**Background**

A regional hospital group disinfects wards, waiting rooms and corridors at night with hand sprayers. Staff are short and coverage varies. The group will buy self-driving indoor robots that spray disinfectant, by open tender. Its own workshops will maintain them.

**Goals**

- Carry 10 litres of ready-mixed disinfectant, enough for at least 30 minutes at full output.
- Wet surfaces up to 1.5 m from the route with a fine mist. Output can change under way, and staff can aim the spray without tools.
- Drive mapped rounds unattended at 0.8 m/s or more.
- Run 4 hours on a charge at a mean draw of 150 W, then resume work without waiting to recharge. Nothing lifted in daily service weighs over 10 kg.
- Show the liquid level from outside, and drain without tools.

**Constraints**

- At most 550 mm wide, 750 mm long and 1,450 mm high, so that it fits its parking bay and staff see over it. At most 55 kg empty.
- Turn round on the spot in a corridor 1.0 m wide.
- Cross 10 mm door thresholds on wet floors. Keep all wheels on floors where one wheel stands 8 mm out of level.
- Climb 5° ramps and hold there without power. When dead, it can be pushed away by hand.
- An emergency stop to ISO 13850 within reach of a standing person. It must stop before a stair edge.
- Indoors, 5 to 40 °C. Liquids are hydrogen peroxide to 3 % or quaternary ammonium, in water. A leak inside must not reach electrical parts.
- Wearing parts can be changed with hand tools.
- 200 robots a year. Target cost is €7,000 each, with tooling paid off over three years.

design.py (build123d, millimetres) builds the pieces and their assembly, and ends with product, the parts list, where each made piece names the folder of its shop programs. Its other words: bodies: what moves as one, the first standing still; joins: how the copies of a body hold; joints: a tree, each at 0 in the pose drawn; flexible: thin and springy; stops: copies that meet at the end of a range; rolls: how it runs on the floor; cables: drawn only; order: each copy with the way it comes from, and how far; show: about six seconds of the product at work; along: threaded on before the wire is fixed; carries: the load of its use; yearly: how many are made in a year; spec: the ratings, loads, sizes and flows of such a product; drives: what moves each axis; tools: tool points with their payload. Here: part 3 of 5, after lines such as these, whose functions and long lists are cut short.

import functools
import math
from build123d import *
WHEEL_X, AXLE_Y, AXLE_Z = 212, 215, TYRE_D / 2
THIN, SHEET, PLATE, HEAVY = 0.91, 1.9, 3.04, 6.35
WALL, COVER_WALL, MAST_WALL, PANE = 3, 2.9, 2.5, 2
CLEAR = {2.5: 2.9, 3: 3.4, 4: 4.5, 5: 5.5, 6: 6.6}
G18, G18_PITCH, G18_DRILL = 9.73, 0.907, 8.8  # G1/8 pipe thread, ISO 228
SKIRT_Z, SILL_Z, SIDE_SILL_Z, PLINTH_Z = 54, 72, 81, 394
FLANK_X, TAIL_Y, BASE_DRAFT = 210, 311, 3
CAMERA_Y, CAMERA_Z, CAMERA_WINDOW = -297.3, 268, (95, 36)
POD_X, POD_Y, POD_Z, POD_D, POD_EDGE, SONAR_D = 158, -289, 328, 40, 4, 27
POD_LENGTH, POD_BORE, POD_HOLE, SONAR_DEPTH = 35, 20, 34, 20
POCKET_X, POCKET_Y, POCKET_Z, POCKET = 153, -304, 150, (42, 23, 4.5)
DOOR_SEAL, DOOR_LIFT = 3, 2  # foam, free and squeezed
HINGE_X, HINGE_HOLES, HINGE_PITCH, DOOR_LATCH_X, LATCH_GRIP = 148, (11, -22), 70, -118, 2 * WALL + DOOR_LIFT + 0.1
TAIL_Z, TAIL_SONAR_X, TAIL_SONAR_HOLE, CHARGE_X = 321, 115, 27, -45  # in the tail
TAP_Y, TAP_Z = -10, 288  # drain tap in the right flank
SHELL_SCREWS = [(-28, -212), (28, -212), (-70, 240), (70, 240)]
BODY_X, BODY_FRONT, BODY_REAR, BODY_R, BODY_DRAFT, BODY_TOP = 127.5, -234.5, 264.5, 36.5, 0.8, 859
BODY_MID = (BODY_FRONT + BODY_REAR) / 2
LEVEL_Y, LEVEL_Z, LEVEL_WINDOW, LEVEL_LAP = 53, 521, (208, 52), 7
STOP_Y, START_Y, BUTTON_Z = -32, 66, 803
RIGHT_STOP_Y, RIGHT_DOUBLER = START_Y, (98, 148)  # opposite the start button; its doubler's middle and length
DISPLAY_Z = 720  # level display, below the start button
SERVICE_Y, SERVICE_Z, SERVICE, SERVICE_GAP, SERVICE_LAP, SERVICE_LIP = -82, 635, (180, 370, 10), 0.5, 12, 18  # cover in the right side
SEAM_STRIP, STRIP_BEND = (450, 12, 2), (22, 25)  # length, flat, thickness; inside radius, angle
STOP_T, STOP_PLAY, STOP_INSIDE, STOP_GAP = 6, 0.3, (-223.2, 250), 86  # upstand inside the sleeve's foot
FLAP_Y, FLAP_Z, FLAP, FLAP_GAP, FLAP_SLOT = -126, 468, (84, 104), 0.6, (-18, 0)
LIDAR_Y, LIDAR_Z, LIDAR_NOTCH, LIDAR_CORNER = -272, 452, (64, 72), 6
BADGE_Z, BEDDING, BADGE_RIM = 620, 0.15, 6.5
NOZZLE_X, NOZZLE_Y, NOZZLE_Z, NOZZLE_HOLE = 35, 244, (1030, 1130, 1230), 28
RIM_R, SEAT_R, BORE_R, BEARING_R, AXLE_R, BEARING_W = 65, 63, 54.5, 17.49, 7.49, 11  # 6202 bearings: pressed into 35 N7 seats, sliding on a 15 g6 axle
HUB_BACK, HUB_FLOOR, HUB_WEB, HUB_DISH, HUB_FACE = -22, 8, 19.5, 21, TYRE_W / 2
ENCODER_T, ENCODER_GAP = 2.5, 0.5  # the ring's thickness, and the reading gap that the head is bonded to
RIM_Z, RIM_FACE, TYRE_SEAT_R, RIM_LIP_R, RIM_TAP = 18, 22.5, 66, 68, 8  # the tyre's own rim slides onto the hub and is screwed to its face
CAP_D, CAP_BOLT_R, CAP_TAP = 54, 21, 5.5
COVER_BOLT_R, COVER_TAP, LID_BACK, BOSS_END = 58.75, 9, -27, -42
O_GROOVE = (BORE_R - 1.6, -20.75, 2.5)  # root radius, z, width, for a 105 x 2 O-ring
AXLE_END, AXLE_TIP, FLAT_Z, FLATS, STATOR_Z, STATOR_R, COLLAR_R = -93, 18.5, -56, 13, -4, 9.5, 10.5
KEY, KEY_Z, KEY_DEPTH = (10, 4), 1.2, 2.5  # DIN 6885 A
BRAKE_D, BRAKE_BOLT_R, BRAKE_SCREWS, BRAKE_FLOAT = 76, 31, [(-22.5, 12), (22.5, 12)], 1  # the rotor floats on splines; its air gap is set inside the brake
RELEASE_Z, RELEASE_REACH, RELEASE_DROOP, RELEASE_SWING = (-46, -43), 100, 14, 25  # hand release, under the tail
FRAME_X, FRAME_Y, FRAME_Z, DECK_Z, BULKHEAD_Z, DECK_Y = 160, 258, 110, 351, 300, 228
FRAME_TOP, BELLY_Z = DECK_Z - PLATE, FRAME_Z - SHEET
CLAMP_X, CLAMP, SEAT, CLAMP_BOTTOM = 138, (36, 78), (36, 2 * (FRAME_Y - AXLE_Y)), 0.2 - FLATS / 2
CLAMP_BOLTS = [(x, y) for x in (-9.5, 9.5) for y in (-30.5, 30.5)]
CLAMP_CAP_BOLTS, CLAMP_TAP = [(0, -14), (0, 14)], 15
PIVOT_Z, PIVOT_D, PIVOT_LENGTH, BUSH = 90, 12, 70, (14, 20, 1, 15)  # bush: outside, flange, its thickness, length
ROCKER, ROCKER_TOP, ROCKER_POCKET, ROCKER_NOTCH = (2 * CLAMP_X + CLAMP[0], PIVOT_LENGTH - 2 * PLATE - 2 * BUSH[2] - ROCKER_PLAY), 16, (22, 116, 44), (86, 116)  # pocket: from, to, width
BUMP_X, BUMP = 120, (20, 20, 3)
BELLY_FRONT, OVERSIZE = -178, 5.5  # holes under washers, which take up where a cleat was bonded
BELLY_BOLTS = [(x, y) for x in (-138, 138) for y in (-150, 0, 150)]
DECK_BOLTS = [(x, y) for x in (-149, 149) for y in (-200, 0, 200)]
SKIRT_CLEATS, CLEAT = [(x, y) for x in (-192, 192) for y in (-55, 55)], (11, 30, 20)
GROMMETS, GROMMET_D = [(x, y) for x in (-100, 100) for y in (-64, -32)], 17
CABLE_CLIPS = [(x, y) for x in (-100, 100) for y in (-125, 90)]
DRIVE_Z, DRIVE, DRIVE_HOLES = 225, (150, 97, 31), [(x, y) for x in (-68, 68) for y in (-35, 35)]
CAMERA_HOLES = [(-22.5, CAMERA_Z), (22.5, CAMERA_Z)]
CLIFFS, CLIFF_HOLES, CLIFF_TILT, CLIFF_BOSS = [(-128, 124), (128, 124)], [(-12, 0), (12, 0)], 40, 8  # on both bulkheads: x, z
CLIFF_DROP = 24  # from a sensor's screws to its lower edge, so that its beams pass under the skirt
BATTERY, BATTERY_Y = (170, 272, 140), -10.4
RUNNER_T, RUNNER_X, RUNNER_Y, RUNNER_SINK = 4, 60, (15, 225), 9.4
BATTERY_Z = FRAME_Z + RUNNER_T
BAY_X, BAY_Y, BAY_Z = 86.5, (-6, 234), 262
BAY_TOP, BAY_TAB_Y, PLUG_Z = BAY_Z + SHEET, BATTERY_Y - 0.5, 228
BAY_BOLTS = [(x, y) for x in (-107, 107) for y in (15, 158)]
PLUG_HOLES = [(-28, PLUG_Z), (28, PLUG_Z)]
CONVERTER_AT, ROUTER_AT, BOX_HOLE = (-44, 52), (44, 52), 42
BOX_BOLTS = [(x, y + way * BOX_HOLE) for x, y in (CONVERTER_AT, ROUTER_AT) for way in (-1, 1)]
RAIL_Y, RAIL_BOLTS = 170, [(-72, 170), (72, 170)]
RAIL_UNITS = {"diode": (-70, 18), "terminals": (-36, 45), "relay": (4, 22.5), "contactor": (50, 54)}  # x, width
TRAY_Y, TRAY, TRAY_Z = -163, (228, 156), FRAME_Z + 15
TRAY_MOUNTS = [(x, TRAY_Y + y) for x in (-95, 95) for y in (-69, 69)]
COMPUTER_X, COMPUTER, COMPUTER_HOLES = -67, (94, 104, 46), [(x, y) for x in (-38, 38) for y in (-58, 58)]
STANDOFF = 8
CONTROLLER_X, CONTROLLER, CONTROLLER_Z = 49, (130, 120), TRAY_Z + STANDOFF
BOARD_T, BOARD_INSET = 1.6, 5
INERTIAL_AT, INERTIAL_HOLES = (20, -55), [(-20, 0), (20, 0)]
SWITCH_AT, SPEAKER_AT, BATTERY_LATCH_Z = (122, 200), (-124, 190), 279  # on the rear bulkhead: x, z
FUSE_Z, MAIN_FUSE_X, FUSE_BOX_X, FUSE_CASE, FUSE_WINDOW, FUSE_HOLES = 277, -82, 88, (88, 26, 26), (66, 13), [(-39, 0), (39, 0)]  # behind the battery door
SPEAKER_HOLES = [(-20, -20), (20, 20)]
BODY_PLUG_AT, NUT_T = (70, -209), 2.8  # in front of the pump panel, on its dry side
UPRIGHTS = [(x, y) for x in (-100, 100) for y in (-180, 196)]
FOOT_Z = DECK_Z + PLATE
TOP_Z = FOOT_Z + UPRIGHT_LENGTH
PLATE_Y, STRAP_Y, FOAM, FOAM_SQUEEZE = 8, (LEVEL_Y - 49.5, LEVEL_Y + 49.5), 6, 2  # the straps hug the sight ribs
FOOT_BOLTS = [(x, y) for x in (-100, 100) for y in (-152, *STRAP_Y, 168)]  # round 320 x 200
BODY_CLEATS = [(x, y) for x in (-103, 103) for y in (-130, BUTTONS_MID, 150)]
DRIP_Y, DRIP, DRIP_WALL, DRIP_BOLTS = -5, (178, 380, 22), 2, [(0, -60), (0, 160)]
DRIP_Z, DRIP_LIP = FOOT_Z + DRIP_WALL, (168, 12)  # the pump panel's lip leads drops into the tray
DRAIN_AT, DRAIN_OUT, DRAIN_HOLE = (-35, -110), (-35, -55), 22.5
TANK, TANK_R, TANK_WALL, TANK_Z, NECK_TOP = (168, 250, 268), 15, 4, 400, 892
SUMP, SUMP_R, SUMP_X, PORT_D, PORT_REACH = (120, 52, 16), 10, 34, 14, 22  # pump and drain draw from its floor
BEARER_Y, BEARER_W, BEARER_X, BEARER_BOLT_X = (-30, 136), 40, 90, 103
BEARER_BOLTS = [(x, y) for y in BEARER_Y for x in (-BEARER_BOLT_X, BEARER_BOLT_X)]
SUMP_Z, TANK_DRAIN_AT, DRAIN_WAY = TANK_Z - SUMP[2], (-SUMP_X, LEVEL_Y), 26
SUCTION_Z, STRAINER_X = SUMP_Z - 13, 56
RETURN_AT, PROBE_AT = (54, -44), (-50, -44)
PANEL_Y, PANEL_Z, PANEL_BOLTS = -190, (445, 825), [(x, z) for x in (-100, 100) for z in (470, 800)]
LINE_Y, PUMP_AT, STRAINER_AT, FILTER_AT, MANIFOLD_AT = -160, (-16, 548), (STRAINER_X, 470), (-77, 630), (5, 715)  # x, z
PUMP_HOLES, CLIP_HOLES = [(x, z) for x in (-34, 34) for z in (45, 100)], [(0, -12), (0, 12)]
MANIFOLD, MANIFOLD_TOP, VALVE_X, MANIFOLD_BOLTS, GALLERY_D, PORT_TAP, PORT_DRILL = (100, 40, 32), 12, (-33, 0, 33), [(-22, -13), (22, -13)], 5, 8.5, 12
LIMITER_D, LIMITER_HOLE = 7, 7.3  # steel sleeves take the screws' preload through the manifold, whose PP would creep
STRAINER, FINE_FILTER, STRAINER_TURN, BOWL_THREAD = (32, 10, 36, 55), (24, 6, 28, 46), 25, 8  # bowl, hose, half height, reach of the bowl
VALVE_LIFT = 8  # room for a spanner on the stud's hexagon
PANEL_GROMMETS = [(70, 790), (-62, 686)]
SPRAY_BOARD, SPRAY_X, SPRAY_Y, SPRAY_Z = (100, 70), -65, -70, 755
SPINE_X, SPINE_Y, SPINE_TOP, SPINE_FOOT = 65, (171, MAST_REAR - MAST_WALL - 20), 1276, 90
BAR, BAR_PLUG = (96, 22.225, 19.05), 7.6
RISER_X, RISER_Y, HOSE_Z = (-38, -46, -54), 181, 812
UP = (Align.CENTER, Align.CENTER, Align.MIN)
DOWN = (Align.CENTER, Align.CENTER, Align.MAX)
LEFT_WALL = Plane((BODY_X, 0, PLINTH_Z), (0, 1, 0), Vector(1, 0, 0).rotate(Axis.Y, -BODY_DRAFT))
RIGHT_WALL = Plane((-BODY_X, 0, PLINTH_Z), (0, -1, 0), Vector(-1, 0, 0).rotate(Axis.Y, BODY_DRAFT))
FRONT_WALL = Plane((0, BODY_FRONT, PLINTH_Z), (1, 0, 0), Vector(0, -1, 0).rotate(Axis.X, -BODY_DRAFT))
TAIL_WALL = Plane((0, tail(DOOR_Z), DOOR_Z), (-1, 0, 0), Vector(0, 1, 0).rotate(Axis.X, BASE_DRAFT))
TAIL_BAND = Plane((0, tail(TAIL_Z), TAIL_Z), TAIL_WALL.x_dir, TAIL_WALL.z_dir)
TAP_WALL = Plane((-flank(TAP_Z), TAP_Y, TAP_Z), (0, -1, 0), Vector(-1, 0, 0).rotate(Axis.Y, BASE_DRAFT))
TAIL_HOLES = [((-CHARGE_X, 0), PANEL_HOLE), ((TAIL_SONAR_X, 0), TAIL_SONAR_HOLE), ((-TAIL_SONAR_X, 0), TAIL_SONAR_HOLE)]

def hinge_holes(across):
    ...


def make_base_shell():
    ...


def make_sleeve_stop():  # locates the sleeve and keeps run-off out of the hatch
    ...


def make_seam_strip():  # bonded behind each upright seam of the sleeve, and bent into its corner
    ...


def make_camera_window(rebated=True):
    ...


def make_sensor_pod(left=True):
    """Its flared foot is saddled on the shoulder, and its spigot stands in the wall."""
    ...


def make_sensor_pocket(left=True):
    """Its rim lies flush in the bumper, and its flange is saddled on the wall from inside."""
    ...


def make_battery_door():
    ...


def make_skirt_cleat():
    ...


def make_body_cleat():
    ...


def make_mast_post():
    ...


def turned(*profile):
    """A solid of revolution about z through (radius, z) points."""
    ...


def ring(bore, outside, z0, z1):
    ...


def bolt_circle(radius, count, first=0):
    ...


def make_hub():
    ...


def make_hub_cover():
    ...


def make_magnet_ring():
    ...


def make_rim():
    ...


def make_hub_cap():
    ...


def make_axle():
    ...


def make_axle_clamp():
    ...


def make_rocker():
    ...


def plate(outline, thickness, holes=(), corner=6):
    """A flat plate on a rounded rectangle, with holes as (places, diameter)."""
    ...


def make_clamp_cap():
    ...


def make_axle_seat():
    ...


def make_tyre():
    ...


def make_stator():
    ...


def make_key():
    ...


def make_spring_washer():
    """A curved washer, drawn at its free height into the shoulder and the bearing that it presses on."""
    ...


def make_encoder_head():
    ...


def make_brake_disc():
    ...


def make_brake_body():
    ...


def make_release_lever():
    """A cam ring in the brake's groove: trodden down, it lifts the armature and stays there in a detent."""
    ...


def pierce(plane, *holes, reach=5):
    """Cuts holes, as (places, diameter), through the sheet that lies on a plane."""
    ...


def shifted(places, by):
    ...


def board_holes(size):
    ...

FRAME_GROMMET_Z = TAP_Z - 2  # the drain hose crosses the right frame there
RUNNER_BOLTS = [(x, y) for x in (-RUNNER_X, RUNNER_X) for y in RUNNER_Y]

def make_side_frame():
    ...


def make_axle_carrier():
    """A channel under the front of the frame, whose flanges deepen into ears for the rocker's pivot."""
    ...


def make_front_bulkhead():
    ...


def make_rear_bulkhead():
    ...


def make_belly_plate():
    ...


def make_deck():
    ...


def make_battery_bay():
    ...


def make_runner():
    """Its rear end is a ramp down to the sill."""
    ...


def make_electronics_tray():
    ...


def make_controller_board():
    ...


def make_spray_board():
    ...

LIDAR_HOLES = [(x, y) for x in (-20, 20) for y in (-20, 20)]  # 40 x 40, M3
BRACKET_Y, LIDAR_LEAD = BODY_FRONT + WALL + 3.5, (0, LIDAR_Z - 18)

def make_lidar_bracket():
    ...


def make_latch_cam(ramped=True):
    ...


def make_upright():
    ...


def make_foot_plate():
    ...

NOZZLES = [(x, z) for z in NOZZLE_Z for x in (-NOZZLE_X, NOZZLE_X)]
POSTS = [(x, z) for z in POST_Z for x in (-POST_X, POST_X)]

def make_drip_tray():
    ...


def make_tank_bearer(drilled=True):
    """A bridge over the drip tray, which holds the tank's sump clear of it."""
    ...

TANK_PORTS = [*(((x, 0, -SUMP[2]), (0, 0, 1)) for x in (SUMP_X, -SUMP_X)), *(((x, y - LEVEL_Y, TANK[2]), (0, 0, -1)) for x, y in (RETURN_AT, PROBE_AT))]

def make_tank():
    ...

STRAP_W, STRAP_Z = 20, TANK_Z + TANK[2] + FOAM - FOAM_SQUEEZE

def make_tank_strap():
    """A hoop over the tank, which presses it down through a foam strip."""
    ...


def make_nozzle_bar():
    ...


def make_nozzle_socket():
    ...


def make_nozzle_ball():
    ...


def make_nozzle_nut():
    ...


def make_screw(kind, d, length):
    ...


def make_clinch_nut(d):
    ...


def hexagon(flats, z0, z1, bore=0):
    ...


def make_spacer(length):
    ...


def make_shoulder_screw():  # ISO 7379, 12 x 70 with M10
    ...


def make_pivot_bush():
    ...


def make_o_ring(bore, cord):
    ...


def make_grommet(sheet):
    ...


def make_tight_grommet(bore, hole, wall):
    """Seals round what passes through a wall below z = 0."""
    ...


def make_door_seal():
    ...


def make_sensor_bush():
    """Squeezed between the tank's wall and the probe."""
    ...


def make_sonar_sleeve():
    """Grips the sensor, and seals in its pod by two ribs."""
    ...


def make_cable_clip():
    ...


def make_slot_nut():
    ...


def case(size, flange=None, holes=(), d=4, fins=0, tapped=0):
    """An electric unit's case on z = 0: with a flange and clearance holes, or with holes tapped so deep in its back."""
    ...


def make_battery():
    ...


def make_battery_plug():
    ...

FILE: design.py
def make_rail():  # TS 35 x 7.5, IEC 60715
    with BuildPart() as rail:
        with BuildSketch(Plane.YZ):
            Polygon((-13.5, 0), (13.5, 0), (13.5, 6.5), (17.5, 6.5), (17.5, 7.5), (12.5, 7.5), (12.5, 1), (-12.5, 1), (-12.5, 7.5), (-17.5, 7.5), (-17.5, 6.5), (-13.5, 6.5), align=None)
        extrude(amount=84, both=True)
        pierce(Plane.XY, (shifted(RAIL_BOLTS, (0, -RAIL_Y)), CLEAR[4]))
    return rail.part


def make_rail_unit(width):
    half = [(17.5, 7.5), (17.5, 6.5), (16.7, 6.5), (17.6, 4), (40, 4), (40, 62), (22, 62), (22, 72)]
    with BuildPart() as unit:
        with BuildSketch(Plane.YZ):
            Polygon(*half, *((-y, z) for y, z in half[::-1]), align=None)
        extrude(amount=width / 2, both=True)
    return unit.part


def make_fuse_holder():
    """Its lid opens toward the door, and its terminals stand through the bulkhead."""
    with BuildPart() as holder:
        add(case(FUSE_CASE, holes=FUSE_HOLES, tapped=9))
        with Locations((0, 0, -SHEET)):
            add(plate([size - 0.6 for size in FUSE_WINDOW], SHEET, corner=3))
    return holder.part


def make_lidar():
    with BuildPart() as lidar:
        add(case((50, 50, 33), holes=LIDAR_HOLES, d=3, tapped=6))
        add(turned((0, 33), (23, 33), (20, 67), (18, 70), (0, 70)))
    return lidar.part


def make_camera():
    with BuildPart() as camera:
        with BuildSketch():
            SlotOverall(90, 25)
        extrude(amount=25)
        with Locations([(x, 0) for x, _ in CAMERA_HOLES]):
            Cylinder(1.5, 5, align=UP, mode=Mode.SUBTRACT)
        with Locations([(x, 0, 25) for x in (-32, -17, 0, 32)]):
            Hole(4, 1)
    return camera.part


def make_range_sensor():
    with BuildPart() as sensor:
        add(case((33, 9, 17), holes=[(-12, 0), (12, 0)], d=3, tapped=6))
        with Locations((-6, 0, 17), (6, 0, 17)):
            Hole(3, 1)
    return sensor.part


def make_cliff_sensor():
    """On an upright wall, y up: its lenses look down and outward, at the floor 140 beyond the axle."""
    slope = 12 * math.tan(math.radians(CLIFF_TILT))
    with BuildPart() as sensor:
        with BuildSketch(Plane.YZ):
            Polygon((6, 0), (6, 16), (slope - CLIFF_DROP, 16), (-CLIFF_DROP, 4), (-CLIFF_DROP, 0), align=None)
        extrude(amount=16.5, both=True)
        with Locations(Plane((0, slope / 2 - CLIFF_DROP, 10), (1, 0, 0), Vector(0, -1, 0).rotate(Axis.X, -CLIFF_TILT))), Locations((-6, 0), (6, 0)):
            Hole(3, 1)
        Cylinder(CLIFF_BOSS / 2 - 0.2, SHEET, align=DOWN)
        with Locations(CLIFF_HOLES):
            Cylinder(1.5, 6, align=UP, mode=Mode.SUBTRACT)
    return sensor.part


def panel_device(*head):
    """A device for a 22.3 mm hole: its M22 barrel below z = 0, and its head as (radius, z) from the panel outward."""
    return turned((0, -16), (11, -16), (11, 0), *head)


def make_button_head(radius, z0, z1, stem):
    """A mushroom head whose stem runs in the device's bore."""
    with BuildPart() as head:
        with BuildSketch(Plane.XZ):
            with BuildLine():
                Polyline((0, z1), (0, stem), (7.9, stem), (7.9, z0), (radius, z0), (radius, z1 - 5))
                ThreePointArc((radius, z1 - 5), (radius - 1, z1 - 2.8), (radius - 3, z1 - 1.6))
                TangentArc((0, z1), (radius - 3, z1 - 1.6), tangent=(1, 0))
            make_face()
        revolve(axis=Axis.Z)
    return head.part


def make_contact_block(size):
    """Screws onto an M22 barrel from behind the panel."""
    with BuildPart() as block:
        add(plate(size[:2], size[2], corner=3))
        Cylinder(11, 16, align=UP, mode=Mode.SUBTRACT)
    return block.part


def make_switch_knob():
    with BuildPart() as knob:
        add(turned((0, -17.8), (4, -17.8), (4, 8), (14, 8), (14, 11), (0, 11)))
        with Locations((0, 0, 8)):
            add(plate((9, 34), 16, corner=4))
    return knob.part


def make_latch_knob():
    with BuildPart() as knob:
        add(turned((0, -LATCH_GRIP), (6, -LATCH_GRIP), (6, -4), (7, -4), (7, -2), (6, -2), (6, 2), (11, 2), (11, 6), (0, 6)))
        with Locations((0, 0, 2)):
            add(plate((8, 70), 14, corner=3.5))
        with Locations((0, 0, -LATCH_GRIP)):
            Box(6, 6, 1.7, align=DOWN)
        with Locations((0, 0, -LATCH_GRIP - 1.7)):
            Cylinder(2, 9, align=UP, mode=Mode.SUBTRACT)
    return knob.part


DOOR_FACE = DOOR_LIFT + WALL
HINGE_LIFT = DOOR_FACE + 3


def make_hinge_leaf(on_door):
    """One leaf of a cranked hinge, about its pin, which lies along y."""
    across, level, way = (-HINGE_HOLES[1], DOOR_FACE, 1) if on_door else (-HINGE_HOLES[0], 0, -1)
    spans = [(-24.8, 49.6)] if on_door else [(-50, 25), (25, 25)]
    with BuildPart() as leaf:
        with Locations((way * 3.7, 0, level - HINGE_LIFT)):
            Box(abs(across) + 1.5, 100, 1.5, align=(Align.MIN if on_door else Align.MAX, Align.CENTER, Align.MIN))
        for start, length in spans:
            with BuildSketch(Plane.XZ.offset(-start)):
                Circle(3.5)
                with Locations((0, level - HINGE_LIFT)):
                    Rectangle(5, HINGE_LIFT - level - 1.5, align=(Align.MIN if on_door else Align.MAX, Align.MIN))
            extrude(amount=-length)
        Cylinder(1.55 if on_door else 1.5, 100, rotation=(90, 0, 0), mode=Mode.SUBTRACT if on_door else Mode.ADD)
        pierce(Plane.XY, ([(across, y) for _, y in hinge_holes(0)], CLEAR[4]), reach=10)
    return leaf.part


def push_in(d, z0, z1):
    """The room of a push-in socket for a hose, 10 deep at z1, and of the passage that leads to it from z0."""
    return turned((0, z0), (d / 3, z0), (d / 3, z1 - 10), (d / 2, z1 - 10), (d / 2, z1), (0, z1))


def make_tank_port(d, reach):
    with BuildPart() as port:
        add(turned((0, -TANK_WALL), (PORT_D / 2 - 0.1, -TANK_WALL), (PORT_D / 2 - 0.1, 0), (11, 0), (11, 3), (d / 2 + 3, 3), (d / 2 + 3, reach), (0, reach)))
        add(push_in(d, -TANK_WALL, reach), mode=Mode.SUBTRACT)
    return port.part


def make_tank_outlet():
    """An elbow under the sump, whose socket points along x."""
    drop = SUMP_Z - SUCTION_Z
    with BuildPart() as port:
        add(turned((0, -TANK_WALL), (PORT_D / 2 - 0.1, -TANK_WALL), (PORT_D / 2 - 0.1, 0), (11, 0), (11, 3), (8.5, 3), (8.5, drop + 8.5), (0, drop + 8.5)))
        with Locations(Location((0, 0, drop), (0, 90, 0))):
            Cylinder(8, PORT_REACH, align=UP)
            add(push_in(10, 0, PORT_REACH), mode=Mode.SUBTRACT)
        add(ring(0, 8, -TANK_WALL, drop + 4), mode=Mode.SUBTRACT)
    return port.part


TAP_SOCKET, TAP_PLUG, TAP_SPOUT, TAP_BORE = -20, 14, (27, 24), 6.5  # along its axis; the spout's drop


def make_drain_tap():
    """A plug tap on an M22 barrel, y up: a push-in socket inside the wall, a spout for a 12 mm hose outside."""
    with BuildPart() as tap:
        add(turned((0, TAP_SOCKET), (8, TAP_SOCKET), (8, -10), (11, -10), (11, 0), (15, 0), (15, 3), (9, 3), (9, TAP_SPOUT[0] + 7), (0, TAP_SPOUT[0] + 7)))
        with Locations((0, 0, TAP_PLUG)):
            Cylinder(9, 22, rotation=(90, 0, 0))
        with Locations(Location((0, 0, TAP_SPOUT[0]), (90, 0, 0))):
            Cylinder(6, TAP_SPOUT[1], align=UP)
            add(ring(0, 8, -4, TAP_SPOUT[1]), mode=Mode.SUBTRACT)
        with Locations(Location((0, -8, TAP_PLUG), (-90, 0, 0))):
            Cylinder(6, 20, align=UP, mode=Mode.SUBTRACT)
        add(push_in(10, -TAP_SPOUT[0], -TAP_SOCKET), rotation=(180, 0, 0), mode=Mode.SUBTRACT)
    return tap.part


def make_tap_lever(length=36):
    """The tap's plug, about z, with its bore and its lever along x."""
    with BuildPart() as lever:
        add(ring(0, 11.96, -7.95, 12))
        with Locations((length / 2 - 10, 0, 11.2)):
            add(plate((length, 14), 6, corner=5))
        Cylinder(TAP_BORE / 2, 14, rotation=(0, 90, 0), mode=Mode.SUBTRACT)
    return lever.part


SHUT_SHOULDER, SHUT_SOCKET = 13, 18  # from its plug's axis up to its shoulder, and down to its socket's mouth


def make_shut_off():
    """A plug valve along z: its stem stands in the strainer's inlet, and its socket takes the suction hose."""
    with BuildPart() as valve:
        add(turned((0, -SHUT_SOCKET), (8, -SHUT_SOCKET), (8, SHUT_SHOULDER), (5, SHUT_SHOULDER), (5, SHUT_SHOULDER + 10), (0, SHUT_SHOULDER + 10)))
        Cylinder(9, 22, rotation=(0, 90, 0))
        with Locations(Location((-8, 0, 0), (0, 90, 0))):
            Cylinder(6, 20, align=UP, mode=Mode.SUBTRACT)
        add(ring(0, TAP_BORE, 0, SHUT_SHOULDER + 10), mode=Mode.SUBTRACT)
        add(push_in(10, 0, SHUT_SOCKET), rotation=(180, 0, 0), mode=Mode.SUBTRACT)
    return valve.part


def make_tray_drain():
    with BuildPart() as drain:
        add(turned((0, -2), (15, -2), (15, 0), (11, 0), (11, 10), (8, 10), (8, 24), (0, 24)))
        add(push_in(10, -2, 24), mode=Mode.SUBTRACT)
    return drain.part


def bowl_place(size, turn):
    """Where a filter's bowl seats on its head: z along the bowl."""
    return Rot(0, 0, turn) * Plane((size[0] / 2 + 2, 0, 0), (0, 0, 1), (1, 0, 0)).location


def make_filter_head(size, turn):
    """The head of a strainer or filter along z, on a bracket that reaches the pump panel, with a threaded neck for its bowl."""
    d, hose, half, _ = size
    with BuildPart() as head:
        add(turned((0, -half), (hose / 2 + 3, -half), (hose / 2 + 3, 12 - half), (d / 2, 14 - half), (d / 2, half - 14), (hose / 2 + 3, half - 12), (hose / 2 + 3, half), (0, half)))
        Box(12, LINE_Y - PANEL_Y, 36, align=(Align.CENTER, Align.MAX, Align.CENTER))
        with Locations(bowl_place(size, turn)):
            add(turned((0, -d / 2), (d / 2 - 1, -d / 2), (d / 2 - 1, 0), (d / 2 - 3, 0), (d / 2 - 3, BOWL_THREAD), (0, BOWL_THREAD)))
            add(ring(0, d - 11, -d / 2 - 1, BOWL_THREAD), mode=Mode.SUBTRACT)
        add(push_in(hose, 0, half), mode=Mode.SUBTRACT)
        add(push_in(hose, 0, half), rotation=(180, 0, 0), mode=Mode.SUBTRACT)
        pierce(Plane.XZ.offset(LINE_Y - PANEL_Y), (CLIP_HOLES, 4), reach=9)
    return head.part


def make_filter_bowl(size):
    """It screws off by hand with the element in it; element and seal are not drawn."""
    r, length = size[0] / 2, size[3] - size[0] / 2 - 2
    with BuildPart() as bowl:
        add(turned((r - 3, 0), (r, 0), (r, length - 3), (r - 3, length), (0, length), (0, length - 3), (r - 3, length - 3)))
        with Locations((0, 0, length)), PolarLocations(r + 1, 8):
            Cylinder(2, length / 2, align=DOWN, mode=Mode.SUBTRACT)
    return bowl.part


def make_pump():
    with BuildPart() as pump:
        with Locations((0, 0, -24)):
            add(plate((56, 52), 52, corner=10))
        add(turned((0, 28), (25, 28), (25, 120), (21, 124), (0, 124)))
        Cylinder(8, 84, rotation=(0, 90, 0))
        with BuildSketch(Plane.XZ.offset(LINE_Y - PANEL_Y - 8)):
            with Locations((0, 72.5)):
                RectangleRounded(80, 70, 6)
        extrude(amount=3)
        with BuildSketch(Plane.XZ.offset(LINE_Y - PANEL_Y - 8)):
            with Locations(PUMP_HOLES):
                Circle(6)
        extrude(amount=8)
        pierce(Plane.XZ.offset(LINE_Y - PANEL_Y), (PUMP_HOLES, CLEAR[4]), reach=9)
        add(push_in(10, 0, 42), rotation=(0, 90, 0), mode=Mode.SUBTRACT)
        add(push_in(6, 0, 42), rotation=(0, -90, 0), mode=Mode.SUBTRACT)
    return pump.part


def make_fitting(reach, side=None):
    """A G1/8 push-in fitting for a 6 mm hose: straight, or with its socket to the side (height, reach)."""
    with BuildPart() as fitting:
        add(hexagon(13, 0, 5))
        add(turned((0, -7), (G18 / 2, -7), (G18 / 2, 0), (5.5, 0), (5.5, reach), (0, reach)))
        if side:
            with Locations(Location((0, 0, side[0]), (0, 90, 0))):
                Cylinder(5.2, side[1], align=UP)
                add(push_in(6, 0, side[1]), mode=Mode.SUBTRACT)
            add(ring(0, 4.4, -7, side[0] + 2.5), mode=Mode.SUBTRACT)
        else:
            add(push_in(6, -7, reach), mode=Mode.SUBTRACT)
    return fitting.part


def make_valve():
    """It swivels on its stud, whose hexagon stands free under the body."""
    with BuildPart() as valve:
        add(make_fitting(48 + VALVE_LIFT))
        with Locations((0, 0, VALVE_LIFT)):
            add(plate((24, 24), 34, [([(0, 0)], 4)], 3))
            with Locations((0, 12, 17)):
                Box(26, 30, 26, align=(Align.CENTER, Align.MIN, Align.CENTER))
    return valve.part


def make_relief_valve():
    with BuildPart() as valve:
        add(make_fitting(20, (12, 22)))
        add(turned((0, 19), (9, 19), (9, 31), (8, 32), (0, 32)))
    return valve.part


def make_misting_tip():
    return turned((0.1, 14), (0.1, 13), (1.4, 12), (1.4, -5), (2.5, -5), (2.5, 0), (4.5, 0), (4.5, 11), (2.5, 14))


def hose(d, corners):
    """A hose, 6 x 4 or 10 x 6.5, along corners, bent to three diameters."""
    with BuildPart() as part:
        with BuildLine() as route:
            FilletPolyline(*corners, radius=3 * d)
        with BuildSketch(Plane(corners[0], z_dir=Vector(corners[1]) - Vector(corners[0]))):
            Circle(d / 2)
            Circle({6: 4, 10: 6.5}[d] / 2, mode=Mode.SUBTRACT)
        sweep(path=route.wire())
    return part.part


# ================================================================ Places

X, Y, Z = Vector(1, 0, 0), Vector(0, 1, 0), Vector(0, 0, 1)
FLIP = Rot(180, 0, 0)


def facing(way, *origin, x=None):
    """A place whose z axis points this way."""
    return Plane(origin, x or (Y if abs(way.X) > 0.5 else X), way).location


def on(place, spots, z=0, flip=False):
    """Places at spots of another place's x-y plane, pointing out of it or, flipped, into it."""
    return [place * Pos(x, y, z) * (FLIP if flip else Location()) for x, y in spots]


def half_turn(x):
    return Rot(0, 0, 0 if x > 0 else 180)


FLOOR = Location()
CORNERS = {"front left": (1, -AXLE_Y), "front right": (-1, -AXLE_Y), "rear left": (1, AXLE_Y), "rear right": (-1, AXLE_Y)}
WHEELS = [Pos(side * WHEEL_X, y, AXLE_Z) * half_turn(side) * Rot(0, 90, 0) for side, y in CORNERS.values()]
CLAMPS = [Pos(side * CLAMP_X, y, AXLE_Z) for side, y in CORNERS.values()]
ROCKER_AT, PIVOT_AT = Pos(0, -AXLE_Y, AXLE_Z), Pos(0, -AXLE_Y, PIVOT_Z)
RELEASES = [w * Rot(0, 0, way * (90 - RELEASE_DROOP)) for w, way in zip(WHEELS[2:], (1, -1))]
CLIFF_PLACES = [facing(Y * way, x, way * (FRAME_Y + SHEET), z, x=-X * way) for way in (-1, 1) for x, z in CLIFFS]
DRIVES = [half_turn(side) * facing(-X, FRAME_X - SHEET, 0, DRIVE_Z, x=-Y) for side in (1, -1)]
FRONT_BULKHEAD = facing(-Y, 0, -FRAME_Y, 0)  # x, z on its inner face
REAR_BULKHEAD = facing(-Y, 0, FRAME_Y, 0)
PANEL = facing(-Y, 0, PANEL_Y, 0)  # x, z on its wet face
SPINE = facing(-Y, 0, SPINE_Y[1], 0)  # x, z on its back
FLAP_AT = LEFT_WALL.location * Pos(FLAP_Y, FLAP_Z - PLINTH_Z)
STOP_AT, START_AT = on(LEFT_WALL.location, [(y, BUTTON_Z - PLINTH_Z) for y in (STOP_Y, START_Y)])
RIGHT_STOP_AT = RIGHT_WALL.location * Pos(-RIGHT_STOP_Y, BUTTON_Z - PLINTH_Z)
DISPLAY_AT = LEFT_WALL.location * Pos(START_Y, DISPLAY_Z - PLINTH_Z)
HINGE_AT = TAIL_WALL.location * Pos(-HINGE_X, 0, HINGE_LIFT)
DOOR_AT = TAIL_WALL.location * Pos(0, 0, DOOR_LIFT)
LATCHES = [DOOR_AT * Pos(-DOOR_LATCH_X, 0, WALL), facing(Y, 0, FRAME_Y + SHEET, BATTERY_LATCH_Z)]
FUSES = [facing(Y, x, FRAME_Y + SHEET, FUSE_Z) for x in (MAIN_FUSE_X, FUSE_BOX_X)]
CHARGE_AT, *TAIL_SONARS = on(TAIL_BAND.location, [spot for spot, _ in TAIL_HOLES])
TAP_AT = TAP_WALL.location
TAP_LEVER_AT = TAP_AT * Pos(0, 0, TAP_PLUG) * Rot(-90, 0, 0)
SHUT_AT = Pos(STRAINER_X, LINE_Y, STRAINER_AT[1] - STRAINER[2] - SHUT_SHOULDER)
SHUT_LEVER_AT = SHUT_AT * facing(X, 0, 0, 0, x=Z)  # drawn open, its lever upright
SWITCH_PLACE = REAR_BULKHEAD * Pos(*SWITCH_AT, -SHEET) * FLIP
PODS = [facing(-Y, x, POD_Y, POD_Z) for x in (POD_X, -POD_X)]
POCKETS = [facing(-Y, x, POCKET_Y, POCKET_Z) for x in (POCKET_X, -POCKET_X)]
SWIVELS = [facing(Y, x, NOZZLE_Y, z) for x, z in NOZZLES]
BARS = [Pos(0, SPINE_Y[1] - SHEET, z) for z in NOZZLE_Z]
MANIFOLD_PLACE = Pos(MANIFOLD_AT[0], LINE_Y, MANIFOLD_AT[1])
PORTS = [facing(-Vector(way), *(Vector(at) + (0, LEVEL_Y, TANK_Z)), x=-Y) for at, way in TANK_PORTS]
FILTERS = [(Pos(x, LINE_Y, z), size, turn) for (x, z), size, turn in ((STRAINER_AT, STRAINER, STRAINER_TURN), (FILTER_AT, FINE_FILTER, 90))]
BOWLS = [place * bowl_place(size, turn) for place, size, turn in FILTERS]
STRIPS = [
    wall.location * Pos(side * BODY_MID + way * (BODY_REAR - BODY_MID - BODY_R), STOP_T + 2 + SEAM_STRIP[0] / 2, -WALL) * half_turn(way)
    for wall, side in ((LEFT_WALL, 1), (RIGHT_WALL, -1)) for way in (1, -1)
]
BADGE_AT = FRONT_WALL.location * Pos(0, BADGE_Z - PLINTH_Z, BEDDING)
CONTROLLER_PLACE = Pos(CONTROLLER_X, TRAY_Y, CONTROLLER_Z)
SPRAY_PLACE = facing(-X, SPRAY_X - STANDOFF, SPRAY_Y, SPRAY_Z, x=-Y)
SERVICE_AT = RIGHT_WALL.location * Pos(-SERVICE_Y, SERVICE_Z - PLINTH_Z)
HINGE_SCREWS = [place for across, level in zip(HINGE_HOLES, (0, DOOR_FACE)) for place in on(TAIL_WALL.location, [(-x, y) for x, y in hinge_holes(across)], level)]
PANEL_NUTS = [
    LATCHES[0] * Pos(0, 0, -WALL) * FLIP, REAR_BULKHEAD * Pos(0, BATTERY_LATCH_Z), CHARGE_AT * Pos(0, 0, -WALL) * FLIP,
    Pos(*BODY_PLUG_AT, FRAME_TOP) * FLIP, Pos(*DRAIN_AT, FOOT_Z) * FLIP, TAP_AT * Pos(0, 0, -WALL) * FLIP,
    DISPLAY_AT * Pos(0, 0, -WALL) * FLIP,
]


def riser(k):
    """From a valve, back under the top plate and up the mast to a pair of nozzles."""
    x, z = MANIFOLD_AT[0] + VALVE_X[2 - k], NOZZLE_Z[k]
    return [(x, LINE_Y, MANIFOLD_AT[1] + MANIFOLD_TOP + VALVE_LIFT + 38), (x, LINE_Y, HOSE_Z), (x, -125, HOSE_Z), (RISER_X[k], -10 - 15 * k, HOSE_Z), (RISER_X[k], RISER_Y, HOSE_Z), (RISER_X[k], RISER_Y, z), (-8, RISER_Y, z)]


RELIEF_X = MANIFOLD_AT[0] + MANIFOLD[0] / 2 + 12
HOSES = {
    "Suction hose": (10, [(SUMP_X, LEVEL_Y - PORT_REACH + 10, SUCTION_Z), (SUMP_X, 0, SUCTION_Z), (STRAINER_X, -100, SUCTION_Z), (STRAINER_X, LINE_Y, SUCTION_Z), (STRAINER_X, LINE_Y, SHUT_AT.position.Z - SHUT_SOCKET + 10)]),
    "Pump inlet hose": (10, [(STRAINER_X, LINE_Y, STRAINER_AT[1] + 26), (STRAINER_X, LINE_Y, PUMP_AT[1]), (PUMP_AT[0] + 32, LINE_Y, PUMP_AT[1])]),
    "Pump outlet hose": (6, [(PUMP_AT[0] - 32, LINE_Y, PUMP_AT[1]), (FILTER_AT[0], LINE_Y, PUMP_AT[1]), (FILTER_AT[0], LINE_Y, FILTER_AT[1] - 18)]),
    "Manifold hose": (6, [(FILTER_AT[0], LINE_Y, FILTER_AT[1] + 18), (FILTER_AT[0], LINE_Y, MANIFOLD_AT[1]), (MANIFOLD_AT[0] - MANIFOLD[0] / 2 - 3, LINE_Y, MANIFOLD_AT[1])]),
    "Return hose": (6, [(RELIEF_X, LINE_Y + 12, MANIFOLD_AT[1]), (RELIEF_X, -115, MANIFOLD_AT[1]), (RETURN_AT[0], -80, MANIFOLD_AT[1]), (*RETURN_AT, MANIFOLD_AT[1]), (*RETURN_AT, TANK_Z + TANK[2] + 10)]),
    "Lower mast hose": (6, riser(0)),
    "Middle mast hose": (6, riser(1)),
    "Upper mast hose": (6, riser(2)),
    "Drain hose": (10, [(*DRAIN_AT, DRIP_Z - 14), (*DRAIN_AT, 300), (*DRAIN_OUT, 215), (*DRAIN_OUT, 98)]),
    "Tank drain hose": (10, [(*TANK_DRAIN_AT, SUMP_Z - PORT_REACH + 10), (*TANK_DRAIN_AT, 318), *(tuple(TAP_WALL.from_local_coords((0, 0, z))) for z in (-85, TAP_SOCKET + 10))]),
}

if __name__ == "__main__":
    cap, button, sunk = (functools.partial(make_screw, kind) for kind in ("cap", "button", "sunk"))
    clinch = make_clinch_nut
    tyre, hub, hub_cap, hub_cover, axle, stator, key = make_tyre(), make_hub(), make_hub_cap(), make_hub_cover(), make_axle(), make_stator(), make_key()
    magnet_ring, encoder_ring, encoder_head = make_magnet_ring(), ring(37, 50, HUB_BACK, HUB_BACK + ENCODER_T), make_encoder_head()
    inner_ring, outer_ring, lip_seal, cover_seal = ring(15, 21.4, 0, BEARING_W), ring(21.9, 35, 0, BEARING_W), ring(15, 28.2, 0, 7), make_o_ring(105, 2)
    brake_disc, brake_body, release_lever, clamp, clamp_cap = make_brake_disc(), make_brake_body(), make_release_lever(), make_axle_clamp(), make_clamp_cap()
    spring_washer, pivot_bush, bump_stop, cliff_sensor, fuse_holder = make_spring_washer(), make_pivot_bush(), plate(BUMP[:2], BUMP[2], corner=2), make_cliff_sensor(), make_fuse_holder()
    side_frame, runner, grommet, upright, slot_nut, strap = make_side_frame(), make_runner(), make_grommet(SHEET), make_upright(), make_slot_nut(), make_tank_strap()
    drive, mount, standoff, insert = case(DRIVE, holes=DRIVE_HOLES, fins=14, tapped=9), ring(4, 15, 0, 15), ring(3, 4.2, 0, STANDOFF), ring(4, 5, -8, 0)
    panel_nut, contact_block = hexagon(26, 0, NUT_T, 22), make_contact_block((30, 36, 42))
    stop_body, stop_head, rim = panel_device((20, 0), (20, 16), (8, 16), (8, 0), (0, 0)), make_button_head(20.5, 20, 43, 4), make_rim()
    latch_body, latch_knob = turned((6.05, -6.1), (11, -6.1), (11, 0), (14, 0), (14, 2), (6.05, 2), (6.05, -1.95), (7.05, -1.95), (7.05, -4.05), (6.05, -4.05)), make_latch_knob()
    sonar_sleeve, sonar = make_sonar_sleeve(), turned((0, -26), (8, -26), (8, -SONAR_DEPTH), (11.5, -SONAR_DEPTH), (11.5, 1), (9, 1), (9, 0.5), (0, 0.5))
    range_sensor, skirt_cleat, body_cleat, post = make_range_sensor(), make_skirt_cleat(), make_body_cleat(), make_mast_post()
    bar, socket, ball, nut, tip, ball_seal = make_nozzle_bar(), make_nozzle_socket(), make_nozzle_ball(), make_nozzle_nut(), make_misting_tip(), make_o_ring(11, 2)
    valve, elbow, plug = make_valve(), make_fitting(16, (SPINE_Y[1] - SHEET - BAR[1] - RISER_Y, 18)), ring(0, 6, -6, 0)
    shell_spacer, cover_spacer, mast_spacer = make_spacer(40), make_spacer(70), make_spacer(20)
    hinge_nut, strap_pad, pin, magnet = hexagon(7, 0, 5, 4), plate((130, STRAP_W), FOAM, corner=1), ring(0, 3, 0, 16), ring(0, 6, 0, 2)
    seat, cover_plug, cable_clip, bearer, seam_strip, flap_ring = make_axle_seat(), ring(0, 4, -5, 0), make_cable_clip(), make_tank_bearer(), make_seam_strip(), make_o_ring(3, 1)
    sonar_grommet, nozzle_grommet = make_tight_grommet(22.4, TAIL_SONAR_HOLE, WALL), make_tight_grommet(21.6, NOZZLE_HOLE, MAST_WALL)
    washer, panel_washer, sealing_washer, limiter = ring(4.3, 9, 0, 0.8), ring(5.3, 10, 0, 1), ring(4.1, 9, 0, 1), ring(4.3, LIMITER_D, 0, MANIFOLD[1])
    assembly = Compound(children=[
        *[FLOOR * half_turn(side) * side_frame for side in (1, -1)],  # Side frame
        FLOOR * make_front_bulkhead(),  # Front bulkhead-1

        FLOOR * make_rear_bulkhead(),  # Rear bulkhead-1
        *[c * Pos(0, 0, FRAME_Z + SHEET - AXLE_Z) * seat for c in CLAMPS[2:]],  # Axle seat
        Pos(0, -AXLE_Y) * make_axle_carrier(),  # Axle carrier-1
        *[p * clinch(5) for p in on(FLOOR, BELLY_BOLTS, FRAME_Z + SHEET)],  # Belly nut
        *[p * clinch(5) for p in on(FLOOR, DECK_BOLTS, FRAME_TOP - SHEET, True)],  # Deck nut
        ROCKER_AT * make_rocker(),  # Rocker-1
        *[PIVOT_AT * facing(Y * way, 0, way * ROCKER[1] / 2, 0) * pivot_bush for way in (-1, 1)],  # Pivot bush
        *[p * bump_stop for p in on(ROCKER_AT, [(BUMP_X, 0), (-BUMP_X, 0)], ROCKER_TOP)],  # Bump stop
        PIVOT_AT * facing(-Y, 0, -PIVOT_LENGTH / 2, 0) * make_shoulder_screw(),  # Pivot screw-1
        PIVOT_AT * facing(Y, 0, PIVOT_LENGTH / 2, 0) * ring(10.5, 20, 0, 2),  # Pivot washer-1
        PIVOT_AT * facing(Y, 0, PIVOT_LENGTH / 2 + 2, 0) * (hexagon(16, 0, 8.4, 10) + ring(10, 15, 8.4, 11.4)),  # Pivot nut-1
        *[c * clamp for c in CLAMPS[2:]],  # Axle clamp
        *[p * cap(6, 40) for c in CLAMPS[2:] for p in on(c, CLAMP_BOLTS, CLAMP_BOTTOM, True)],  # Clamp screw
        *[c * Pos(0, 0, -FLATS / 2 - HEAVY) * clamp_cap for c in CLAMPS],  # Clamp cap
        *[p * cap(6, 16) for c in CLAMPS for p in on(c, CLAMP_CAP_BOLTS, -FLATS / 2 - HEAVY, True)],  # Clamp cap screw
        *[w * axle for w in WHEELS],  # Axle
        *[w * facing(X, STATOR_R - KEY_DEPTH, 0, KEY_Z, x=Z) * key for w in WHEELS],  # Stator key
        *[w * stator for w in WHEELS],  # Stator
        *[w * encoder_head for w in WHEELS],  # Encoder head
        *[w * spring_washer for w in WHEELS],  # Spring washer
        *[w * hub for w in WHEELS],  # Hub
        *[w * magnet_ring for w in WHEELS],  # Magnet ring
        *[w * rim for w in WHEELS],  # Rim
        *[p * sunk(4, 12) for w in WHEELS for p in on(w, bolt_circle(COVER_BOLT_R, 6), RIM_FACE)],  # Rim screw
        *[w * tyre for w in WHEELS],  # Tyre
        *[w * Pos(0, 0, HUB_DISH) * hub_cap for w in WHEELS],  # Hub cap
        *[p * button(3, 6) for w in WHEELS for p in on(w, bolt_circle(CAP_BOLT_R, 6), HUB_DISH + SHEET)],  # Hub cap screw
        *[w * Pos(0, 0, z) * inner_ring for w in WHEELS for z in (HUB_FLOOR, HUB_BACK - BEARING_W)],  # Bearing inner ring
        *[w * Pos(0, 0, z) * outer_ring for w in WHEELS for z in (HUB_FLOOR, HUB_BACK - BEARING_W)],  # Bearing outer ring
        *[w * hub_cover for w in WHEELS],  # Hub cover
        *[w * Pos(0, 0, BOSS_END + 1) * lip_seal for w in WHEELS],  # Lip seal
        *[w * Pos(0, 0, O_GROOVE[1] + O_GROOVE[2] / 2) * cover_seal for w in WHEELS],  # Hub O-ring
        *[w * encoder_ring for w in WHEELS],  # Encoder ring
        *[p * button(4, 12) for w in WHEELS for p in on(w, bolt_circle(COVER_BOLT_R, 6), LID_BACK, True)],  # Hub cover screw
        *[p * cover_plug for w in WHEELS[:2] for p in on(w, bolt_circle(BRAKE_BOLT_R, 3), LID_BACK, True)],  # Hub cover plug
        *[w * brake_disc for w in WHEELS[2:]],  # Brake disc
        *[p * sunk(4, 8) for w in WHEELS[2:] for p in on(w, bolt_circle(BRAKE_BOLT_R, 3), LID_BACK - 4, True)],  # Brake disc screw
        *[w * brake_body for w in WHEELS[2:]],  # Brake body
        *[p * release_lever for p in RELEASES],  # Release lever
        *[p * cap(4, 45) for w in WHEELS[2:] for p in on(w, [(-z, y) for y, z in BRAKE_SCREWS], FLAT_Z - CLAMP[0], True)],  # Brake screw
        FLOOR * make_belly_plate(),  # Belly plate-1
        *[p * cap(5, 8) for p in on(FLOOR, BELLY_BOLTS, BELLY_Z, True)],  # Belly screw
        *[p * clinch(4) for p in on(FLOOR, BAY_BOLTS + RUNNER_BOLTS, BELLY_Z, True)],  # Bay nut
        *[p * clinch(3) for p in on(Pos(*INERTIAL_AT), INERTIAL_HOLES, BELLY_Z, True)],  # Inertial nut
        *[p * grommet for p in on(FLOOR, GROMMETS + [DRAIN_OUT], BELLY_Z) + on(PANEL, PANEL_GROMMETS) + [facing(X, -FRAME_X, TAP_Y, FRAME_GROMMET_Z)]],  # Grommet
        *[p * cable_clip for p in on(FLOOR, CABLE_CLIPS, BELLY_Z)],  # Cable clip
        *[Pos(x, y, FRAME_Z + SHEET * (y > BAY_Y[0])) * button(4, 10) for x, y in CABLE_CLIPS],  # Clip screw
        *[Pos(x, 0, FRAME_Z) * runner for x in (-RUNNER_X, RUNNER_X)],  # Runner
        *[p * sunk(4, 8) for p in on(FLOOR, RUNNER_BOLTS, BATTERY_Z - 0.2)],  # Runner screw
        Pos(*INERTIAL_AT, FRAME_Z) * case((30, 30, 12), (48, 30), INERTIAL_HOLES, 3),  # Inertial unit-1
        *[p * cap(3, 6) for p in on(Pos(*INERTIAL_AT), INERTIAL_HOLES, FRAME_Z + 2)],  # Inertial screw
        *[d * drive for d in DRIVES],  # Motor drive
        *[p * button(4, 8) for d in DRIVES for p in on(d, DRIVE_HOLES, -SHEET, True)],  # Drive screw
        FRONT_BULKHEAD * Pos(0, CAMERA_Z, SHEET) * make_camera(),  # Depth camera-1
        *[p * cap(3, 6) for p in on(FRONT_BULKHEAD, CAMERA_HOLES, 0, True)],  # Camera screw
        *[p * cliff_sensor for p in CLIFF_PLACES],  # Cliff sensor
        *[p * cap(3, 6) for q in CLIFF_PLACES for p in on(q, CLIFF_HOLES, -SHEET, True)],  # Cliff sensor screw
        SWITCH_PLACE * turned((4.05, -16), (11, -16), (11, 0), (17, 0), (17, 8), (4.05, 8)),  # Main switch-1
        SWITCH_PLACE * make_switch_knob(),  # Main switch knob-1
        REAR_BULKHEAD * Pos(*SWITCH_AT) * make_contact_block((44, 44, 40)),  # Main switch block-1
        CHARGE_AT * panel_device((14, 0), (14, 8), (8, 8), (8, -6), (0, -6)),  # Charging socket-1
        CHARGE_AT * turned((0, 8), (6, 8), (6, 2), (7.6, 2), (8.6, 3.5), (8.6, 8), (15, 8), (15, 11), (0, 11)),  # Socket cap-1
        REAR_BULKHEAD * Pos(*SPEAKER_AT) * case((48, 48, 20), holes=SPEAKER_HOLES, d=3, tapped=6),  # Speaker-1
        *[p * cap(3, 6) for p in on(REAR_BULKHEAD * Pos(*SPEAKER_AT), SPEAKER_HOLES, -SHEET, True)],  # Speaker screw
        *[p * latch_body for p in LATCHES],  # Latch body
        *[p * latch_knob for p in LATCHES],  # Latch knob
        *[p * panel_nut for p in PANEL_NUTS],  # Panel nut
        FLOOR * make_battery_bay(),  # Battery bay-1
        *[p * cap(4, 8) for p in on(FLOOR, BAY_BOLTS, FRAME_Z + SHEET)],  # Bay screw
        *[p * clinch(4) for p in on(FLOOR, BOX_BOLTS + RAIL_BOLTS, BAY_Z, True)],  # Bay top nut
        facing(-Y, 0, BAY_TAB_Y - SHEET, PLUG_Z) * make_battery_plug(),  # Battery plug-1
        *[p * button(4, 8) for p in on(facing(-Y, 0, BAY_TAB_Y, 0), PLUG_HOLES, 0, True)],  # Plug screw
        Pos(0, BATTERY_Y, BATTERY_Z) * make_battery(),  # Battery-1
        Pos(*CONVERTER_AT, BAY_TOP) * case((60, 70, 28), (60, 94), [(0, -BOX_HOLE), (0, BOX_HOLE)], fins=7),  # Converter-1
        Pos(*ROUTER_AT, BAY_TOP) * case((70, 70, 24), (70, 94), [(0, -BOX_HOLE), (0, BOX_HOLE)]),  # Router-1
        *[p * cap(4, 8) for p in on(FLOOR, BOX_BOLTS, BAY_TOP + 2)],  # Unit screw
        Pos(0, RAIL_Y, BAY_TOP) * make_rail(),  # Mounting rail-1
        *[p * button(4, 6) for p in on(FLOOR, RAIL_BOLTS, BAY_TOP + 1)],  # Rail screw
        FUSES[0] * fuse_holder,  # Main fuse-1
        FUSES[1] * fuse_holder,  # Fused terminals-1
        *[p * button(4, 8) for q in FUSES for p in on(q, FUSE_HOLES, -SHEET, True)],  # Fuse holder screw
        Pos(RAIL_UNITS["diode"][0], RAIL_Y, BAY_TOP) * make_rail_unit(RAIL_UNITS["diode"][1]),  # Charging diode-1
        Pos(RAIL_UNITS["contactor"][0], RAIL_Y, BAY_TOP) * make_rail_unit(RAIL_UNITS["contactor"][1]),  # Contactor-1
        Pos(RAIL_UNITS["relay"][0], RAIL_Y, BAY_TOP) * make_rail_unit(RAIL_UNITS["relay"][1]),  # Safety relay-1
        Pos(RAIL_UNITS["terminals"][0], RAIL_Y, BAY_TOP) * make_rail_unit(RAIL_UNITS["terminals"][1]),  # Rail terminals-1
        *[p * mount for p in on(FLOOR, TRAY_MOUNTS, FRAME_Z)],  # Rubber mount
        *[p * button(4, 8) for p in [Pos(x, y, FRAME_Z - (SHEET if y > BELLY_FRONT else PLATE)) * FLIP for x, y in TRAY_MOUNTS] + on(FLOOR, TRAY_MOUNTS, TRAY_Z + SHEET)],  # Mount screw
        Pos(0, TRAY_Y, TRAY_Z) * make_electronics_tray(),  # Electronics tray-1
        *[p * clinch(4) for p in on(Pos(COMPUTER_X, TRAY_Y), COMPUTER_HOLES, TRAY_Z, True)],  # Computer nut
        Pos(COMPUTER_X, TRAY_Y, TRAY_Z + SHEET) * case(COMPUTER, (COMPUTER[0], 126), COMPUTER_HOLES, fins=12),  # Computer-1
        *[p * cap(4, 8) for p in on(Pos(COMPUTER_X, TRAY_Y), COMPUTER_HOLES, TRAY_Z + SHEET + 2)],  # Computer screw
        *[p * standoff for p in on(CONTROLLER_PLACE, board_holes(CONTROLLER), -STANDOFF) + on(SPRAY_PLACE, board_holes(SPRAY_BOARD), -STANDOFF)],  # Board standoff
        CONTROLLER_PLACE * make_controller_board(),  # Controller board-1
        SPRAY_PLACE * make_spray_board(),  # Spray board-1
        *[p * cap(3, 6) for p in on(CONTROLLER_PLACE, board_holes(CONTROLLER), BOARD_T) + on(SPRAY_PLACE, board_holes(SPRAY_BOARD), BOARD_T)],  # Board screw
        Pos(0, 0, FRAME_TOP) * make_deck(),  # Deck-1
        *[p * cap(5, 10) for p in on(FLOOR, DECK_BOLTS, DECK_Z)],  # Deck screw
        *[p * clinch(6) for p in on(FLOOR, FOOT_BOLTS, FRAME_TOP, True)],  # Foot nut
        *[p * clinch(4) for p in on(FLOOR, SHELL_SCREWS + DRIP_BOLTS + BEARER_BOLTS, FRAME_TOP, True)],  # Shell nut
        Pos(*BODY_PLUG_AT, DECK_Z) * panel_device((13, 0), (13, 30), (0, 30)),  # Body plug-1
        *[p * shell_spacer for p in on(FLOOR, SHELL_SCREWS, DECK_Z)],  # Shell spacer
        FLOOR * make_base_shell(),  # Base shell-1
        *[p * cap(4, 10) for p in on(FLOOR, SHELL_SCREWS[2:], PLINTH_Z) + on(FLOOR, SKIRT_CLEATS, BELLY_Z - 0.8, True)],  # Shell screw
        *[p * washer for p in on(FLOOR, SKIRT_CLEATS, BELLY_Z, True) + on(FLOOR, BODY_CLEATS, TOP_Z + PLATE + CLEAT[2])],  # Cleat washer
        Pos(0, 0, PLINTH_Z) * make_sleeve_stop(),  # Sleeve stop-1
        *[Pos(x, y, FRAME_Z) * half_turn(x) * skirt_cleat for x, y in SKIRT_CLEATS],  # Skirt cleat
        *[p * insert for p in on(FLOOR, SKIRT_CLEATS, FRAME_Z, True) + on(SPINE, POSTS, SHEET, True)],  # Insert
        facing(Vector(0, -1, 0).rotate(Axis.X, -BASE_DRAFT), 0, CAMERA_Y, CAMERA_Z) * make_camera_window(),  # Camera window-1
        PODS[0] * make_sensor_pod(),  # Left sensor pod-1
        PODS[1] * make_sensor_pod(left=False),  # Right sensor pod-1
        *[p * sonar_sleeve for p in PODS],  # Sensor sleeve
        *[p * sonar_grommet for p in TAIL_SONARS],  # Sensor grommet
        *[p * sonar for p in PODS + [p * Pos(0, 0, 2) for p in TAIL_SONARS]],  # Ultrasonic sensor
        POCKETS[0] * make_sensor_pocket(),  # Left sensor pocket-1
        POCKETS[1] * make_sensor_pocket(left=False),  # Right sensor pocket-1
        *[p * Pos(0, -3, -23) * range_sensor for p in POCKETS],  # Range sensor
        *[p * cap(3, 8) for q in POCKETS for p in on(q, [(-12, -3), (12, -3)], -26, True)],  # Range sensor screw
        DOOR_AT * make_battery_door(),  # Battery door-1
        DOOR_AT * make_door_seal(),  # Door seal-1
        HINGE_AT * make_hinge_leaf(False),  # Fixed hinge leaf-1
        HINGE_AT * make_hinge_leaf(True),  # Door hinge leaf-1
        *[p * Pos(0, 0, 1.5) * button(4, 12) for p in HINGE_SCREWS],  # Hinge screw
        *[p * Pos(0, 0, -WALL) * FLIP * washer for p in HINGE_SCREWS],  # Hinge washer
        *[p * Pos(0, 0, -WALL - 0.8) * FLIP * hinge_nut for p in HINGE_SCREWS],  # Hinge nut
        LATCHES[0] * Pos(0, 0, -LATCH_GRIP) * make_latch_cam(),  # Latch cam-1
        LATCHES[0] * Pos(0, 0, -LATCH_GRIP - SHEET) * FLIP * button(4, 8),  # Cam screw-1
        FLOOR * make_lidar_bracket(),  # Lidar bracket-1
        *[p * cap(4, 12) for p in on(FLOOR, SHELL_SCREWS[:2], PLINTH_Z + PLATE)],  # Lidar bracket screw
        facing(-Y, 0, BRACKET_Y + PLATE / 2, LIDAR_LEAD[1]) * make_grommet(PLATE),  # Lidar grommet-1
        Pos(0, LIDAR_Y, LIDAR_Z) * FLIP * make_lidar(),  # Lidar-1
        *[p * cap(3, 8) for p in on(Pos(0, LIDAR_Y), LIDAR_HOLES, LIDAR_Z + PLATE)],  # Lidar screw
        Pos(0, 0, DECK_Z) * make_foot_plate(),  # Foot plate-1
        *[p * upright for p in on(FLOOR, UPRIGHTS, FOOT_Z)],  # Upright
        *[p * button(6, 16) for p in on(FLOOR, UPRIGHTS, DECK_Z, True) + on(FLOOR, UPRIGHTS, TOP_Z + PLATE)],  # Upright screw
        *[Pos(x, y, FOOT_Z + THIN * (y in STRAP_Y)) * cap(6, 12) for x, y in FOOT_BOLTS],  # Foot screw
        Pos(0, DRIP_Y, FOOT_Z) * make_drip_tray(),  # Drip tray-1
        *[p * sealing_washer for p in on(FLOOR, DRIP_BOLTS, DRIP_Z)],  # Sealing washer
        *[p * button(4, 12) for p in on(FLOOR, DRIP_BOLTS, DRIP_Z + 1)],  # Drip tray screw
        Pos(*DRAIN_AT, DRIP_Z) * FLIP * make_tray_drain(),  # Tray drain-1
        Pos(*TANK_DRAIN_AT, DRIP_Z) * make_tight_grommet(9.6, GROMMET_D, DRIP_WALL),  # Tray grommet-1
        *[Pos(0, y) * bearer for y in BEARER_Y],  # Tank bearer
        *[p * cap(4, 12) for p in on(FLOOR, BEARER_BOLTS, FOOT_Z + PLATE)],  # Bearer screw
        Pos(0, LEVEL_Y, TANK_Z) * make_tank(),  # Tank-1
        PORTS[0] * make_tank_outlet(),  # Tank outlet-1
        PORTS[1] * make_tank_port(10, PORT_REACH),  # Drain port-1
        TAP_AT * make_drain_tap(),  # Drain tap-1
        TAP_LEVER_AT * make_tap_lever(),  # Tap lever-1
        SHUT_AT * make_shut_off(),  # Shut-off valve-1
        SHUT_LEVER_AT * make_tap_lever(30),  # Shut-off lever-1
        PORTS[2] * make_tank_port(6, 20),  # Return port-1
        PORTS[3] * make_sensor_bush(),  # Sensor bush-1
        PORTS[3] * turned((0, 10 - TANK[2]), (4, 10 - TANK[2]), (4, 2), (11, 2), (11, 18), (0, 18)),  # Level sensor-1
